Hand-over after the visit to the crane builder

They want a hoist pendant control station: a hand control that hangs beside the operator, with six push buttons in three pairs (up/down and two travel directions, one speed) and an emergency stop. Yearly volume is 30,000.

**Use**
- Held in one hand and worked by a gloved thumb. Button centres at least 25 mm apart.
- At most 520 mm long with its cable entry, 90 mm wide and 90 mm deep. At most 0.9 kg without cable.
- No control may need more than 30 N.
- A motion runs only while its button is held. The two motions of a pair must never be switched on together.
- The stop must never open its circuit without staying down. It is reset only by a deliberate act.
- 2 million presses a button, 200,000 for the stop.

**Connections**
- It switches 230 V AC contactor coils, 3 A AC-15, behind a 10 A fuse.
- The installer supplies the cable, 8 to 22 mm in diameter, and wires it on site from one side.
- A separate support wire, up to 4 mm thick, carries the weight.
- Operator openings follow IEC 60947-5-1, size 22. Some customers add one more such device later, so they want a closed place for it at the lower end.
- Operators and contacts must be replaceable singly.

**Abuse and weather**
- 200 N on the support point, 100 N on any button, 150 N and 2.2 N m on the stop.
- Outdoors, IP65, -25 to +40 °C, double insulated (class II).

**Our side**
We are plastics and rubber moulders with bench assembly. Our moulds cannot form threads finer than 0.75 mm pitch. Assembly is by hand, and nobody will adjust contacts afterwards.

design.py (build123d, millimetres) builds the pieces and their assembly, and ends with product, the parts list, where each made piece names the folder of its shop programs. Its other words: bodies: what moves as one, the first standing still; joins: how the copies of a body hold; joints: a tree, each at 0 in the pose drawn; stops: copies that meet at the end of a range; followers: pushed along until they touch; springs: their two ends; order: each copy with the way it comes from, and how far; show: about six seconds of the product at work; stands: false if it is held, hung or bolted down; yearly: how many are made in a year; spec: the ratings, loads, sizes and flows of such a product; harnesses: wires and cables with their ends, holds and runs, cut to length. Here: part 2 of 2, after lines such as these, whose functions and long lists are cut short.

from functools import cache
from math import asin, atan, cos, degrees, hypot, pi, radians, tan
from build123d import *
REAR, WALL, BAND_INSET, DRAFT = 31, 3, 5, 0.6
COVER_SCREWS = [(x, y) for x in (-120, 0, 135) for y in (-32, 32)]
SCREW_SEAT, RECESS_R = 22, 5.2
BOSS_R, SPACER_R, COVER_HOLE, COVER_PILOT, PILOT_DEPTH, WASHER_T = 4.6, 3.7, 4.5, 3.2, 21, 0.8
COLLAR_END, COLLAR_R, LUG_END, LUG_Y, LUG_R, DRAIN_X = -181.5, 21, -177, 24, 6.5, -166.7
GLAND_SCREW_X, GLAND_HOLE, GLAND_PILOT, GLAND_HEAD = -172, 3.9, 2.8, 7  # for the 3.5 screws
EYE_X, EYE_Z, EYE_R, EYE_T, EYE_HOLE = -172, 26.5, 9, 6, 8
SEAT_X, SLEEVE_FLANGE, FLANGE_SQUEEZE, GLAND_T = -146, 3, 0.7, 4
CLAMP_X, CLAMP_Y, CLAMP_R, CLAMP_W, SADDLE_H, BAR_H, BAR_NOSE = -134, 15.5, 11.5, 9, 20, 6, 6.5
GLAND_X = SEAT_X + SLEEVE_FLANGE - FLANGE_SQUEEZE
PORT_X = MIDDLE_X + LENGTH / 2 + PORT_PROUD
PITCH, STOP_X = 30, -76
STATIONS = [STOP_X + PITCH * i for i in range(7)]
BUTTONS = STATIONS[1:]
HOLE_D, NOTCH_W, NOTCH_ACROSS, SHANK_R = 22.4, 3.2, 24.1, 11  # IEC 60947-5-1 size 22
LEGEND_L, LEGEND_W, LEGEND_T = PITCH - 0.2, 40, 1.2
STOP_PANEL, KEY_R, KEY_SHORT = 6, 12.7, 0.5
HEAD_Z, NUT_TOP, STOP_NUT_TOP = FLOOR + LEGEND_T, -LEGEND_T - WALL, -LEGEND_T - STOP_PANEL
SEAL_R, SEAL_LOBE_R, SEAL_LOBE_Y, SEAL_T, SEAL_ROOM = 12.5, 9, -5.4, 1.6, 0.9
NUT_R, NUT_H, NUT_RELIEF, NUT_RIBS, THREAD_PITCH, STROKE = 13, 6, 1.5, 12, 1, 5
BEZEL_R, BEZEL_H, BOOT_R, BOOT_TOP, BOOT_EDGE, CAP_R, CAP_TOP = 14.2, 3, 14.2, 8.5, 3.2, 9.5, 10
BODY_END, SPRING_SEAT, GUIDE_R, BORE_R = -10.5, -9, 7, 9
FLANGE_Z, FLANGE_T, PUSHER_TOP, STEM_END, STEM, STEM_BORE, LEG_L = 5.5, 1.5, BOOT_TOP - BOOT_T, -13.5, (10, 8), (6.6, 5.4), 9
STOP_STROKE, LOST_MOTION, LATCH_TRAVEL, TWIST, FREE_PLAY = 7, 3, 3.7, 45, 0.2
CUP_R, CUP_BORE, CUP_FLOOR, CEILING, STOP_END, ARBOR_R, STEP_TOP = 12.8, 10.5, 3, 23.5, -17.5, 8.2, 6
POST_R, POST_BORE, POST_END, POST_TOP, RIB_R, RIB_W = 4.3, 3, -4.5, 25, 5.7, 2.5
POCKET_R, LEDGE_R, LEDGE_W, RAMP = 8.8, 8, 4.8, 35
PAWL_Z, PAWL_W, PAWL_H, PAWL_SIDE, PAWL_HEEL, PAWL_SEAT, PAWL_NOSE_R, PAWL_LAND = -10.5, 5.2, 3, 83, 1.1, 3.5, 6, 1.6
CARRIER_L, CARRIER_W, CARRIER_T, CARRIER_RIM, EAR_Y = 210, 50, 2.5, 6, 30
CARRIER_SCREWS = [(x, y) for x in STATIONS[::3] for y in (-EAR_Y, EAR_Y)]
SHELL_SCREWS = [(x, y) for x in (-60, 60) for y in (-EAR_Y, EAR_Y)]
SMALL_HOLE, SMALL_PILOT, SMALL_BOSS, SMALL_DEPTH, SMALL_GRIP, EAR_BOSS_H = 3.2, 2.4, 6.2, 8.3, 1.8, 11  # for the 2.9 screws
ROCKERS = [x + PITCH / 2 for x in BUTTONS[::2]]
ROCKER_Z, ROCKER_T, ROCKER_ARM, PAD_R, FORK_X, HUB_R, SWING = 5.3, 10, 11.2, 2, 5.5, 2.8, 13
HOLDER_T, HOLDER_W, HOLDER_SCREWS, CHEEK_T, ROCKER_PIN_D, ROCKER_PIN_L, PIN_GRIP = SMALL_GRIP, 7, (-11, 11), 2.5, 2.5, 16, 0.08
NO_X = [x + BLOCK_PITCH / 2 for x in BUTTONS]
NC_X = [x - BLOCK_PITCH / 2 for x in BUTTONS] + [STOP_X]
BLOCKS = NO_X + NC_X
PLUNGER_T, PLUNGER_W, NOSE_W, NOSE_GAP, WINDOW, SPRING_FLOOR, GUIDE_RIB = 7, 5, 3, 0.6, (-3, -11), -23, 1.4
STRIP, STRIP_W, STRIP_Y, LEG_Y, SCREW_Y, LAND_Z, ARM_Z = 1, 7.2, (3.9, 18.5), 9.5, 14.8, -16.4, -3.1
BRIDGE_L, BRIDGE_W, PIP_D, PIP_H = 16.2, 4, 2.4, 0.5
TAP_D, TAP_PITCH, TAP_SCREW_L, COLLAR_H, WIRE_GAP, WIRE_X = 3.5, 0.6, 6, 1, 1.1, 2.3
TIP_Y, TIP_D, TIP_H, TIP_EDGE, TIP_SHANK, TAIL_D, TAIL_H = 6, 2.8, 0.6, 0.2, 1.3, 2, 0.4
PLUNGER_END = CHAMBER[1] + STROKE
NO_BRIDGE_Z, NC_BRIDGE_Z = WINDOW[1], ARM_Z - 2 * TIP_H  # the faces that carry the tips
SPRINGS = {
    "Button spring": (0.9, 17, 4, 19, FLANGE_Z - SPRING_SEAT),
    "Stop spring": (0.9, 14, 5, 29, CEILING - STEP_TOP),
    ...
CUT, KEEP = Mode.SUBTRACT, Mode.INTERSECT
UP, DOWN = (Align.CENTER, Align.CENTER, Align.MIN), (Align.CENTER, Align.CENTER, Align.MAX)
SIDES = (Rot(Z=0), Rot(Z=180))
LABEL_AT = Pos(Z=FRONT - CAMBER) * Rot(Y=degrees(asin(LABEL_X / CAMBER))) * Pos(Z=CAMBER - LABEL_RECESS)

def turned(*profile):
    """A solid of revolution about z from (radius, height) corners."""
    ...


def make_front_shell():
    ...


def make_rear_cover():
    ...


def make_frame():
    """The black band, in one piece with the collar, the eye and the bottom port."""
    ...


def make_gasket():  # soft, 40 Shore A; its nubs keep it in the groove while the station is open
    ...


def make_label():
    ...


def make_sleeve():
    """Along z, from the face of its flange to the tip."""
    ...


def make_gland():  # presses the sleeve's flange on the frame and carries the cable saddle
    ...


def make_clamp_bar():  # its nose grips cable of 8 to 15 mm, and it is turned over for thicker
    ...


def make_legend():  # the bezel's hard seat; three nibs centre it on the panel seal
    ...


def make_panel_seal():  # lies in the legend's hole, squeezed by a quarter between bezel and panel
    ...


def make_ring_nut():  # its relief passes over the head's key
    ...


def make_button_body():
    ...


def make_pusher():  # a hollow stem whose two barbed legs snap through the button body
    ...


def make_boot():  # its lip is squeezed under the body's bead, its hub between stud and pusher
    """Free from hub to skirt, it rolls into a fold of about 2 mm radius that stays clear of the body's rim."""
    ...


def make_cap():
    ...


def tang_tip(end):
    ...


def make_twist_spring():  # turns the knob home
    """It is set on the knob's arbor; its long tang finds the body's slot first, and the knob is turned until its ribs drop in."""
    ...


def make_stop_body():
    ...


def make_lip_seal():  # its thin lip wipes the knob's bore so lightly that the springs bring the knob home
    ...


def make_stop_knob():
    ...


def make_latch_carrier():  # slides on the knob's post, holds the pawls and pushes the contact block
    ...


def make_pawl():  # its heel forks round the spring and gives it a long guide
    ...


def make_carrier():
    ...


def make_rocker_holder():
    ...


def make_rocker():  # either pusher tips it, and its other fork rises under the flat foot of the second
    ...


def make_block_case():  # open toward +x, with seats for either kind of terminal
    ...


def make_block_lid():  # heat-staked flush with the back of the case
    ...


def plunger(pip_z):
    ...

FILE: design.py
def make_no_plunger():
    return plunger(WINDOW[0])


def make_nc_plunger():
    return plunger(WINDOW[1])


def make_bridge():
    with BuildPart() as bridge:
        with BuildSketch():
            RectangleRounded(BRIDGE_W, BRIDGE_L, STRIP)
        extrude(amount=STRIP)
        with GridLocations(0, 2 * TIP_Y, 1, 2):
            Hole(TIP_SHANK / 2)
        Cylinder(PIP_D / 2, STRIP + PIP_H, align=UP)  # half-sheared spring seat
        Cylinder(PIP_D / 2, PIP_H, align=UP, mode=CUT)
    return bridge.part


def pierced(strip):
    """A terminal strip with its rivet hole and its drawn collar, tapped M3.5."""
    with BuildPart() as terminal:
        add(strip)
        with Locations((0, SCREW_Y, LAND_Z)):
            Cylinder((TAP_D + STRIP) / 2, STRIP + COLLAR_H, align=UP)
            Hole(TAP_D / 2)
        with Locations((0, TIP_Y, LAND_Z)):
            Hole(TIP_SHANK / 2)
    return terminal.part


def make_no_terminal():
    with BuildPart() as strip:
        with BuildSketch(Pos(0, sum(STRIP_Y) / 2, LAND_Z)):
            RectangleRounded(STRIP_W, STRIP_Y[1] - STRIP_Y[0], STRIP / 2)
        extrude(amount=STRIP)
    return pierced(strip.part)


def make_nc_terminal():  # reaches round the bridge to its upper side
    leg, arm, land = LEG_Y + STRIP / 2, ARM_Z + STRIP / 2, LAND_Z + STRIP / 2
    with BuildPart() as strip:
        with BuildLine(Plane.YZ):
            FilletPolyline((STRIP_Y[0], arm), (leg, arm), (leg, land), (STRIP_Y[1], land), radius=1.5 * STRIP)
        with BuildSketch(Plane((0, STRIP_Y[0], arm), (1, 0, 0), (0, 1, 0))):
            Rectangle(STRIP_W, STRIP)
        sweep()
    return pierced(strip.part)


def make_contact_tip():  # a silver rivet as set, its head above z = 0
    with BuildPart() as tip:
        Cylinder(TIP_D / 2, TIP_H, align=UP)
        chamfer(tip.edges().sort_by(Axis.Z)[-1], TIP_EDGE)
        Cylinder(TIP_SHANK / 2, STRIP, align=DOWN)
        with Locations((0, 0, -STRIP)):
            Cylinder(TAIL_D / 2, TAIL_H, align=DOWN)
    return tip.part


# ---- Springs and standard parts

def make_spring(name):
    wire, outer, _, _, fitted = SPRINGS[name]
    with BuildPart() as spring:
        Cylinder(outer / 2, fitted, align=UP)
        Hole(outer / 2 - wire)
    return spring.part


def make_screw(d, length, head, high, point=0.4, washer=0):
    """A pan head with a cross recess; a terminal screw has its captive clamp washer."""
    with BuildPart() as screw:
        add(turned((0, -length), (d / 2 - point / 2, -length), (d / 2, point - length), (d / 2, 0),
                   (head / 2, 0), (head / 2, high), (0, high)))
        fillet(screw.edges().sort_by(Axis.Z)[-1], 0.5 * high)
        if washer:
            Cylinder(washer / 2, WASHER_T, align=UP)
        with Locations(Pos(Z=high), Pos(Z=high) * Rot(Z=90)):
            Box(0.55 * head, 0.22 * d, high, mode=CUT)
    return screw.part


def make_tapping_screw(d, length):
    return make_screw(d, length, 1.9 * d, 0.83 * d, point=0.8 * d)


def make_washer():
    with BuildPart() as washer:
        Cylinder(4.5, WASHER_T, align=UP)
        Hole(2.15)
    return washer.part


def make_grooved_pin(d, length):
    with BuildPart() as pin:
        Cylinder(d / 2, length, align=UP)
        chamfer(pin.edges().filter_by(GeomType.CIRCLE), d / 10)
        with PolarLocations(d / 2, 3, 60):
            Box(d / 10, d / 10, length, rotation=(0, 0, 45), align=UP, mode=CUT)
    return pin.part


if __name__ == "__main__":
    mid, flip = Pos(Z=REAR), Rot(X=180)
    inward, outward = Plane.YZ.location, Plane.YZ.location * flip
    heads = [mid * Pos(x, 0, HEAD_Z) for x in STATIONS]
    stop, buttons = heads[0], heads[1:]
    holders = [mid * Pos(X=x) for x in ROCKERS]
    blocks = [mid * Pos(x, 0, -CARRIER_T) for x in BLOCKS]
    no, nc = blocks[:len(NO_X)], blocks[len(NO_X):]
    bridges = [b * Pos(Z=NO_BRIDGE_Z) for b in no] + [b * Pos(Z=NC_BRIDGE_Z) * flip for b in nc]
    cover_seats = [mid * Pos(x, y, -SCREW_SEAT) * flip for x, y in COVER_SCREWS]

    gasket, legend, panel_seal, ring_nut = make_gasket(), make_legend(), make_panel_seal(), make_ring_nut()
    button_body, pusher, boot, cap, pawl = make_button_body(), make_pusher(), make_boot(), make_cap(), make_pawl()
    holder, rocker, case, lid = make_rocker_holder(), make_rocker(), make_block_case(), make_block_lid()
    no_plunger, nc_plunger, bridge, tip = make_no_plunger(), make_nc_plunger(), make_bridge(), make_contact_tip()
    no_terminal, nc_terminal = make_no_terminal(), make_nc_terminal()
    spring = {name: make_spring(name) for name in SPRINGS}
    cover_screw, clamp_screw, shell_screw = make_tapping_screw(3.9, 45), make_tapping_screw(3.5, 25), make_tapping_screw(2.9, 16)
    carrier_screw, screw = make_tapping_screw(2.9, 13), make_tapping_screw(2.9, 9.5)
    gland_screw, terminal_screw = make_tapping_screw(3.5, 38), make_screw(TAP_D, TAP_SCREW_L, 6, 3.2, washer=6.8)
    washer, rocker_pin = make_washer(), make_grooved_pin(ROCKER_PIN_D, ROCKER_PIN_L)

    assembly = Compound(children=[
        mid * make_frame(),  # Frame-1
        mid * make_front_shell(),  # Front shell-1
        mid * flip * make_rear_cover(),  # Rear cover-1
        *[place * gasket for place in (mid, mid * flip)],  # Gasket
        mid * LABEL_AT * make_label(),  # Label-1
        mid * Pos(X=SEAT_X) * outward * make_sleeve(),  # Sleeve-1
        mid * Pos(X=GLAND_X) * make_gland(),  # Gland-1
        mid * Pos(X=CLAMP_X) * make_clamp_bar(),  # Clamp bar-1
        *[mid * Pos(CLAMP_X, y, -BAR_H) * flip * clamp_screw for y in (-CLAMP_Y, CLAMP_Y)],  # Clamp screw
        *[seat * washer for seat in cover_seats],  # Sealing washer
        *[seat * Pos(Z=WASHER_T) * cover_screw for seat in cover_seats],  # Cover screw
        *[mid * Pos(x, y) * flip * shell_screw for x, y in SHELL_SCREWS],  # Shell screw
        *[mid * Pos(GLAND_SCREW_X, y) * outward * gland_screw for y in (-LUG_Y, LUG_Y)],  # Gland screw
        *[h * Pos(Z=SEAL_T - LEGEND_T) * panel_seal for h in heads],  # Panel seal
        stop * Pos(Z=-LEGEND_T) * legend,  # Red legend-1
        *[h * Pos(Z=-LEGEND_T) * legend for h in buttons[::2]],  # White legend
        *[h * Pos(Z=-LEGEND_T) * legend for h in buttons[1::2]],  # Black legend
        stop * Pos(Z=STOP_NUT_TOP) * ring_nut,  # Ring nut-1
        *[h * Pos(Z=NUT_TOP) * ring_nut for h in buttons],  # Ring nut
        *[h * button_body for h in buttons],  # Button body
        *[h * Pos(Z=SPRING_SEAT) * spring["Button spring"] for h in buttons],  # Button spring
        *[h * pusher for h in buttons],  # Pusher
        *[h * boot for h in buttons],  # Boot
        *[h * cap for h in buttons[::2]],  # White cap
        *[h * cap for h in buttons[1::2]],  # Black cap
        stop * make_stop_body(),  # Stop body-1
        stop * make_stop_knob(),  # Stop knob-1
        stop * make_latch_carrier(),  # Latch carrier-1
        stop * make_twist_spring(),  # Twist spring-1
        stop * Pos(Z=STEP_TOP) * spring["Stop spring"],  # Stop spring-1
        stop * make_lip_seal(),  # Lip seal-1
        stop * Pos(Z=POST_END - LOST_MOTION) * spring["Trip spring"],  # Trip spring-1
        *[stop * side * Pos(Z=PAWL_Z) * pawl for side in SIDES],  # Pawl
        stop * Pos(0, PAWL_SEAT, PAWL_Z) * Rot(X=90) * spring["Pawl spring"],  # Pawl spring-1
        mid * make_carrier(),  # Carrier-1
        *[h * holder for h in holders],  # Rocker holder
        *[h * Pos(Z=ROCKER_Z) * rocker for h in holders],  # Rocker
        *[h * Pos(0, ROCKER_PIN_L / 2, ROCKER_Z) * Rot(X=90) * rocker_pin for h in holders],  # Rocker pin
        *[h * Pos(0, y, HOLDER_T) * screw for h in holders for y in HOLDER_SCREWS],  # Holder screw
        *[mid * Pos(x, y, -CARRIER_T) * flip * carrier_screw for x, y in CARRIER_SCREWS],  # Carrier screw
        *[b * side * Pos(0, SCREW_Y, SMALL_GRIP) * screw for b in blocks for side in SIDES],  # Block screw
        *[b * case for b in blocks],  # Block case
        *[b * lid for b in blocks],  # Block lid
        *[b * no_plunger for b in no],  # NO plunger
        *[b * nc_plunger for b in nc],  # NC plunger
        *[b * Pos(Z=SPRING_FLOOR) * spring["Return spring"] for b in blocks],  # Return spring
        *[b * Pos(Z=NO_BRIDGE_Z + STRIP) * spring["NO spring"] for b in no],  # NO spring
        *[b * Pos(Z=WINDOW[1]) * spring["NC spring"] for b in nc],  # NC spring
        *[b * side * no_terminal for b in no for side in SIDES],  # NO terminal
        *[b * side * nc_terminal for b in nc for side in SIDES],  # NC terminal
        *[b * bridge for b in bridges],  # Bridge
        *[b * side * Pos(Y=TIP_Y) * flip * tip for b in bridges for side in SIDES],  # Contact tip
        *[b * side * Pos(0, TIP_Y, LAND_Z + STRIP) * tip for b in no for side in SIDES],  # Contact tip
        *[b * side * Pos(0, TIP_Y, ARM_Z) * flip * tip for b in nc for side in SIDES],  # Contact tip
        *[b * side * Pos(0, SCREW_Y, LAND_Z - WIRE_GAP) * flip * terminal_screw for b in blocks for side in SIDES],  # Terminal screw
    ])


def made(folder, material, finish, **more):
    return {"folder": folder, "material": material, "finish": finish, **more}


def head_thread(male, z0, z1):
    return [{"male": male, "d": 2 * SHANK_R, "pitch": THREAD_PITCH, "from": [0, 0, z0], "to": [0, 0, z1]}]


def copies(name, count):
    return [f"{name}-{i + 1}" for i in range(count)]


def pair(name, i):
    return [f"{name}-{2 * i - 1}", f"{name}-{2 * i}"]


def put(names, way=None, travel=40, **more):
    return {"put": [names] if isinstance(names, str) else names, **({"from": way, "travel": travel} if way else {}), **more}


def joint(name, kind, on, at, axis, reach, **more):
    joints.append({"name": name, "type": kind, "on": on, "moves": name, "at": at, "axis": axis, "range": reach, **more})


def limit(name, at, *between):
    stops.append({"joint": name, "at": at, "between": list(between)})


def sprung(copy, body, start, other, end):
    springs.append({"copy": copy, "from": [body, start], "to": [other, end]})


def on_head(x, z, y=0):
    return [x, y, REAR + HEAD_Z + z]


def on_block(x, z, y=0):
    return [x, y, REAR - CARRIER_T + z]


X, Y, Z, BELOW = [1, 0, 0], [0, 1, 0], [0, 0, 1], [0, 0, -1]
bodies, joints, stops, followers, springs, order = {"frame": ["Frame-1"]}, [], [], [], [], []
joins = [["Label-1", "Front shell-1", "glue"]]  # a self-adhesive film
CAPS = [f"{colour} cap-{i}" for i in (1, 2, 3) for colour in ("White", "Black")]
NO_GAP = NO_BRIDGE_Z - 2 * TIP_H - LAND_Z - STRIP
NC_LEAD = WINDOW[0] - NC_BRIDGE_Z

# Direction buttons
for i, (x, top) in enumerate(zip(BUTTONS, CAPS), 1):
    name, body, stem = f"button {i}", f"Button body-{i}", f"Pusher-{i}"
    bodies[name] = [stem, top]
    joins += [[top, stem, "snap"],
              [f"Boot-{i}", body, "snap"],  # stretched over the bead
              [stem, body, "snap"]]  # the barbs only keep the pusher captive, and it slides
    joint(name, "slide", "frame", on_head(x, PUSHER_TOP), Z, [-STROKE, 0])
    limit(name, 0, stem, body)
    limit(name, -STROKE, stem, body)
    sprung(f"Button spring-{i}", "frame", on_head(x, SPRING_SEAT), name, on_head(x, FLANGE_Z))
    sprung(f"Boot-{i}", "frame", on_head(x, BEZEL_H), name, on_head(x, BOOT_TOP))
    order.append({"group": name, "steps": [put(body), *(put(c, Z, 25) for c in (f"Button spring-{i}", stem, f"Boot-{i}", top)),
                                           put(f"Panel seal-{i + 1}", BELOW, 20)]})

# Emergency stop
bodies["stop"] = ["Stop knob-1", "Trip spring-1"]
bodies["trip"] = ["Latch carrier-1", "Pawl spring-1"]  # the spring floats between the pawls
joins.append(["Latch carrier-1", "Stop knob-1", "snap"])  # the hooks slide in their windows
joint("stop", "turn-slide", "frame", on_head(STOP_X, 0), Z, {"slide": [-STOP_STROKE, 0], "turn": [-TWIST, 0]},
      holds_by=["Pawl-1", "Stop body-1"])  # both pawls hold the knob down, and its twist springs back
limit("stop.slide", 0, "Latch carrier-1", "Stop body-1")
for name, at in (("stop.slide", -STOP_STROKE), ("stop.turn", 0), ("stop.turn", -TWIST)):
    limit(name, at, "Stop knob-1", "Stop body-1")
joint("trip", "slide", "stop", on_head(STOP_X, POST_END), Z, [0, LOST_MOTION], after={"stop.slide": -LOST_MOTION})
for at in (0, LOST_MOTION):
    limit("trip", at, "Latch carrier-1", "Stop knob-1")
followers.append({"joint": "trip", "between": ["Latch carrier-1", "Carrier-1"], "toward": -1})
for i, side in ((1, 1), (2, -1)):
    bodies[f"pawl {i}"] = [f"Pawl-{i}"]
    joint(f"pawl {i}", "slide", "trip", on_head(STOP_X, PAWL_Z, side * PAWL_SEAT), [0, side, 0], [LEDGE_R - POCKET_R, 0])
    followers.append({"joint": f"pawl {i}", "between": [f"Pawl-{i}", "Stop body-1"], "toward": 1})
low, high = (on_head(STOP_X + x, z, y) for x, y, z in (tang_tip(0), tang_tip(-1)))
sprung("Twist spring-1", "frame", low, "stop", high)
sprung("Stop spring-1", "frame", on_head(STOP_X, STEP_TOP), "stop", on_head(STOP_X, CEILING))
sprung("Trip spring-1", "stop", on_head(STOP_X, POST_TOP), "trip", on_head(STOP_X, POST_END - LOST_MOTION))
sprung("Pawl spring-1", "pawl 1", on_head(STOP_X, PAWL_Z, PAWL_SEAT), "pawl 2", on_head(STOP_X, PAWL_Z, -PAWL_SEAT))
order += [
    {"group": "latch", "steps": [put("Latch carrier-1"), put("Pawl spring-1", Y, 15), put("Pawl-1", Y, 10), put("Pawl-2", [0, -1, 0], 10)]},
    {"group": "knob", "steps": [put("Stop knob-1"), put("Twist spring-1", BELOW), put("Stop spring-1", BELOW)]},
    {"group": "stop", "steps": [put("Stop body-1"), put("Lip seal-1", Z, 10),
                                put("@latch", BELOW, 20, turn={"at": on_head(STOP_X, 0), "axis": Z, "angle": -TWIST}),
                                put("Trip spring-1", Z), put("@knob", Z), put("Panel seal-1", BELOW, 20)]}]

# Contact blocks
for i, x in enumerate(BLOCKS, 1):
    kind, k = ("NO", i) if i <= len(NO_X) else ("NC", i - len(NO_X))
    slide, bar, box, terminals = f"{kind} plunger-{k}", f"Bridge-{i}", f"Block case-{i}", pair(f"{kind} terminal", k)
    moving, fixed = pair("Contact tip", i), pair("Contact tip", i + len(BLOCKS))
    rod, link = f"plunger {i}", f"bridge {i}"
    bodies[rod], bodies[link] = [slide, f"Return spring-{i}", f"{kind} spring-{k}"], [bar, *moving]
    joins += [[f"Block lid-{i}", box, "stake"], *([t, strip, "stake"] for t, strip in zip(moving + fixed, [bar, bar, *terminals]))]
    joint(rod, "slide", "frame", on_block(x, WINDOW[0]), Z, [-STROKE, 0])
    limit(rod, 0, slide, box)
    limit(rod, -STROKE, slide, box)
    followers.append({"joint": rod, "between": [slide, "Latch carrier-1" if x == STOP_X else f"Pusher-{k}"], "toward": 1})
    sprung(f"Return spring-{i}", rod, on_block(x, PLUNGER_END), "frame", on_block(x, SPRING_FLOOR))
    if kind == "NO":
        joint(link, "slide", rod, on_block(x, NO_BRIDGE_Z), Z, [0, STROKE - NO_GAP])
        followers.append({"joint": link, "between": [moving[0], fixed[0]], "toward": -1})
        sprung(f"NO spring-{k}", rod, on_block(x, WINDOW[0]), link, on_block(x, NO_BRIDGE_Z + STRIP))
    else:
        joint(link, "slide", rod, on_block(x, NC_BRIDGE_Z), Z, [0, NC_LEAD])
        followers.append({"joint": link, "between": [moving[1], fixed[0]], "toward": 1})
        sprung(f"NC spring-{k}", rod, on_block(x, WINDOW[1]), link, on_block(x, NC_BRIDGE_Z - STRIP))
    face = Z if kind == "NO" else BELOW
    order += [
        *({"group": strip, "steps": [put(strip), put(t, face, 5)]} for strip, t in zip(terminals, fixed)),
        {"group": link, "steps": [put(bar), put(moving, [0, 0, -face[2]], 5)]},
        {"group": rod, "steps": [put(slide), put("@" + link, path=[[0, 0, face[2]], [0, 15, 0]]), put(f"{kind} spring-{k}", Y, 15)]},
        {"group": f"block {i}", "steps": [put(box), put(["@" + t for t in terminals], X, 12), put("@" + rod, X, 12),
                                          put(f"Return spring-{i}", X, 12), put(f"Block lid-{i}", X, 12), put(pair("Terminal screw", i), BELOW, 15)]}]

# Interlocks
for i, x in enumerate(ROCKERS, 1):
    name = f"rocker {i}"
    bodies[name] = [f"Rocker-{i}"]
    joins.append([f"Rocker pin-{i}", f"Rocker holder-{i}", "press"])
    joint(name, "hinge", "frame", [x, 0, REAR + ROCKER_Z], Y, [-SWING, SWING])  # the two pushers end its swing
    followers.append({"joint": name, "between": [f"Rocker-{i}", *pair("Pusher", i)], "pushed": True})
    order.append({"group": name, "steps": [put(f"Rocker holder-{i}"), put(f"Rocker-{i}", Z, 12), put(f"Rocker pin-{i}", Y, 20)]})

order += [
    {"group": "front", "steps": [put("Front shell-1"), put(copies("White legend", 3), Z), put(["Red legend-1", *copies("Black legend", 3)], Z),
                                 put(["@stop", *(f"@button {i}" for i in range(1, 7))], Z), put(copies("Ring nut", 7), BELOW)]},
    {"group": "contacts", "steps": [put("Carrier-1"), *(put(f"@block {i}", BELOW) for i in range(1, 14)), put(copies("Block screw", 26), Z),
                                    put([f"@rocker {i}" for i in (1, 2, 3)], Z), put(copies("Holder screw", 6), Z)]},
    put("Frame-1"), put("Sleeve-1", X, 175), put("Gland-1", path=[[10, 0, 0], [0, 0, -50]]),
    put(pair("Gland screw", 1), [-1, 0, 0], 50), put("Clamp bar-1", BELOW), put(pair("Clamp screw", 1), BELOW),
    put("@contacts", BELOW), put(copies("Carrier screw", 6), BELOW), put("Gasket-1", Z), put("@front", Z), put(copies("Shell screw", 4), BELOW),
    put("Gasket-2", BELOW), put("Rear cover-1", BELOW), put(copies("Sealing washer", 6), BELOW), put(copies("Cover screw", 6), BELOW, 60), put("Label-1", Z)]


def link_wire(net, side, start, end, length, *via):
    """A wire between two terminal screws; each end is (kind of block, its number, side of the screw)."""
    ends = {}
    for key, (kind, k, hand) in (("a", start), ("b", end)):
        x = (NO_X if kind == "NO" else NC_X)[k - 1] + hand * WIRE_X
        ends[key] = {"on": pair(f"{kind} terminal", k)[side < 0], "by": "screw", "out": [0, side, 0],
                     "at": on_block(x, LAND_Z - WIRE_GAP / 2, side * STRIP_Y[1])}
    return {"name": f"Link {start[0]}{start[1]} to {end[0]}{end[1]}", "after": "Carrier screw-1", "ends": ends,
            "runs": [["a", length, *via, "b"]], "wires": [[net, "a.1", "b.1", "1.0 mm2 " + ("red" if side < 0 else "black"), 10]]}


# The stop's NC block feeds all NO blocks, and each of these its partner's NC block.
# The installer's cable takes the seven free screws: the supply at the stop, a contactor coil at each other NC block.
# An eighth core, for the main contactor's coil, takes the free side of the clamp at the stop's outgoing screw.
# The station is sold without that cable; it is class II, and its fuse of 10 A at most is in the hoist's panel.
links = [link_wire("COMMON", -1, ("NO", k - 1, 1) if k > 1 else ("NC", len(NC_X), 1), ("NO", k, -1), 56, on_block(x - PITCH / 2, -2, -23))
         for k, x in enumerate(NO_X, 1)]
for k in (1, 3, 5):
    links += [link_wire(f"MOTION{k}", 1, ("NO", k, -1), ("NC", k + 1, 1), 36),
              link_wire(f"MOTION{k + 1}", 1, ("NO", k + 1, -1), ("NC", k, 1), 50)]

NYLON, ACETAL, BLACK, YELLOW, RED = "PA6-GF30 V0", "acetal (POM)", "#1f1b1c plastic", "#f0cd0c plastic", "#cc2730 plastic"
product = {
    "name": "Hoist pendant station, six buttons and emergency stop",
    "yearly": 30000,
    "pieces": {
        "Front shell": made("front_shell", "PP V0", YELLOW),
        "Rear cover": made("rear_cover", "PP V0", YELLOW),
        "Frame": made("frame", NYLON, BLACK),
        "Gasket": made("gasket", "rubber NBR", "black rubber"),
        "Label": made("label", "PET", "#d3d0d0 plastic"),
        "Sleeve": made("sleeve", "rubber CR", "black rubber"),
        "Gland": made("gland", NYLON, BLACK),
        "Clamp bar": made("clamp_bar", NYLON, BLACK),
        "Panel seal": made("panel_seal", "rubber NBR", "black rubber"),
        "Red legend": made("legend", "ABS", RED),
        "White legend": made("legend", "ABS", "#e4e0e8 plastic"),
        "Black legend": made("legend", "ABS", BLACK),
        "Ring nut": made("ring_nut", NYLON, BLACK, threads=head_thread(False, -NUT_RELIEF, -NUT_H)),
        "Button body": made("button_body", NYLON, BLACK, threads=head_thread(True, NUT_TOP + KEY_SHORT, BODY_END)),
        "Pusher": made("pusher", ACETAL, "white plastic"),
        "Boot": made("boot", "rubber CR", BLACK),
        "White cap": made("cap", ACETAL, "#f1ebe0 plastic"),
        "Black cap": made("cap", ACETAL, "#2e2a2c plastic"),
        "Stop body": made("stop_body", NYLON, BLACK, threads=head_thread(True, STOP_NUT_TOP + KEY_SHORT, STOP_END)),
        "Stop knob": made("stop_knob", "PA6", RED),
        "Lip seal": made("lip_seal", "rubber NBR", "black rubber"),
        "Latch carrier": made("latch_carrier", ACETAL, "white plastic"),
        "Pawl": made("pawl", "PA6", "grey plastic"),
        "Twist spring": made("twist_spring", "spring steel", "steel"),
        **{name: made(name.lower().replace(" ", "_"), "spring steel", "steel") for name in SPRINGS},
        "Carrier": made("carrier", NYLON, "grey plastic"),
        "Rocker holder": made("rocker_holder", ACETAL, BLACK),
        "Rocker": made("rocker", NYLON, "grey plastic"),
        "Block case": made("block_case", NYLON, "dark grey plastic"),
        "Block lid": made("block_lid", NYLON, "dark grey plastic", set=True),
        "NO plunger": made("no_plunger", "PBT-GF30 V0", "green plastic"),
        "NC plunger": made("nc_plunger", "PBT-GF30 V0", RED),
        "NO terminal": made("no_terminal", "brass C260", "brass"),
        "NC terminal": made("nc_terminal", "brass C260", "brass"),
        "Bridge": made("bridge", "brass C260", "brass"),
        "Contact tip": made("contact_tip", "fine silver", "silver", set=True),
        "Terminal screw": {"bought": "terminal screw M3.5x6 with captive clamp washer", "material": "steel", "finish": "zinc steel",
                           "threads": [{"male": True, "d": TAP_D, "pitch": TAP_PITCH, "from": [0, 0, 0], "to": [0, 0, -TAP_SCREW_L]}]},
        "Cover screw": {"bought": "TAPPING 3.9x45"},
        "Shell screw": {"bought": "TAPPING 2.9x16"},
        "Clamp screw": {"bought": "TAPPING 3.5x25"},
        "Carrier screw": {"bought": "TAPPING 2.9x13"},
        **{name: {"bought": "TAPPING 2.9x9.5"} for name in ("Holder screw", "Block screw")},
        "Gland screw": {"bought": "TAPPING 3.5x38"},
        "Sealing washer": {"bought": "NYLON M4"},  # seals the cover screws, which pass inside the gaskets
        "Rocker pin": {"bought": "grooved pin ISO 8740 2.5x16", "material": "steel", "finish": "zinc steel"},
    },
    "bodies": bodies, "joins": joins, "joints": joints, "stops": stops, "followers": followers, "springs": springs, "order": order,
    "harnesses": links,
    "show": [*({"move": {f"button {i}": to}, "seconds": 0.35} for i in (1, 2, 3, 6) for to in (-STROKE, 0)),
             {"move": {"stop.slide": -STOP_STROKE}, "seconds": 0.4}, {"move": {"stop.slide": -LATCH_TRAVEL}, "seconds": 0.8},
             {"move": {"stop.turn": -TWIST}, "seconds": 1}, {"move": {"stop.slide": 0}, "seconds": 0.4}, {"move": {"stop.turn": 0}, "seconds": 0.6}],
    "stands": False,
    "spec": {"volts": 230, "ip": 65, "size": [480, 79, 80], "grams": 780,
             "mates": [["Front shell-1", "22 hole", on_head(BUTTONS[0], -LEGEND_T), Z], ["Frame-1", "22 hole", [PORT_X, 0, REAR], X],
                       ["Button body-1", "22 device"], ["Stop body-1", "22 device"]],
             "work": [{"drive": "button 1", "by": "finger", "out": "plunger 1", "travel": STROKE - NOSE_GAP},
                      {"drive": "stop.slide", "by": "hand", "out": "plunger 13", "travel": STROKE - NOSE_GAP - FREE_PLAY}],
             "loads": [{"on": "Frame-1", "newtons": 200, "way": [-1, 0, 0], "at": [EYE_X - EYE_HOLE / 2, 0, REAR + EYE_Z]},
                       {"joint": "button 1", "newtons": 100}, {"joint": "stop.slide", "newtons": 150},
                       {"joint": "stop.turn", "newton_metres": 2.2}]},
}
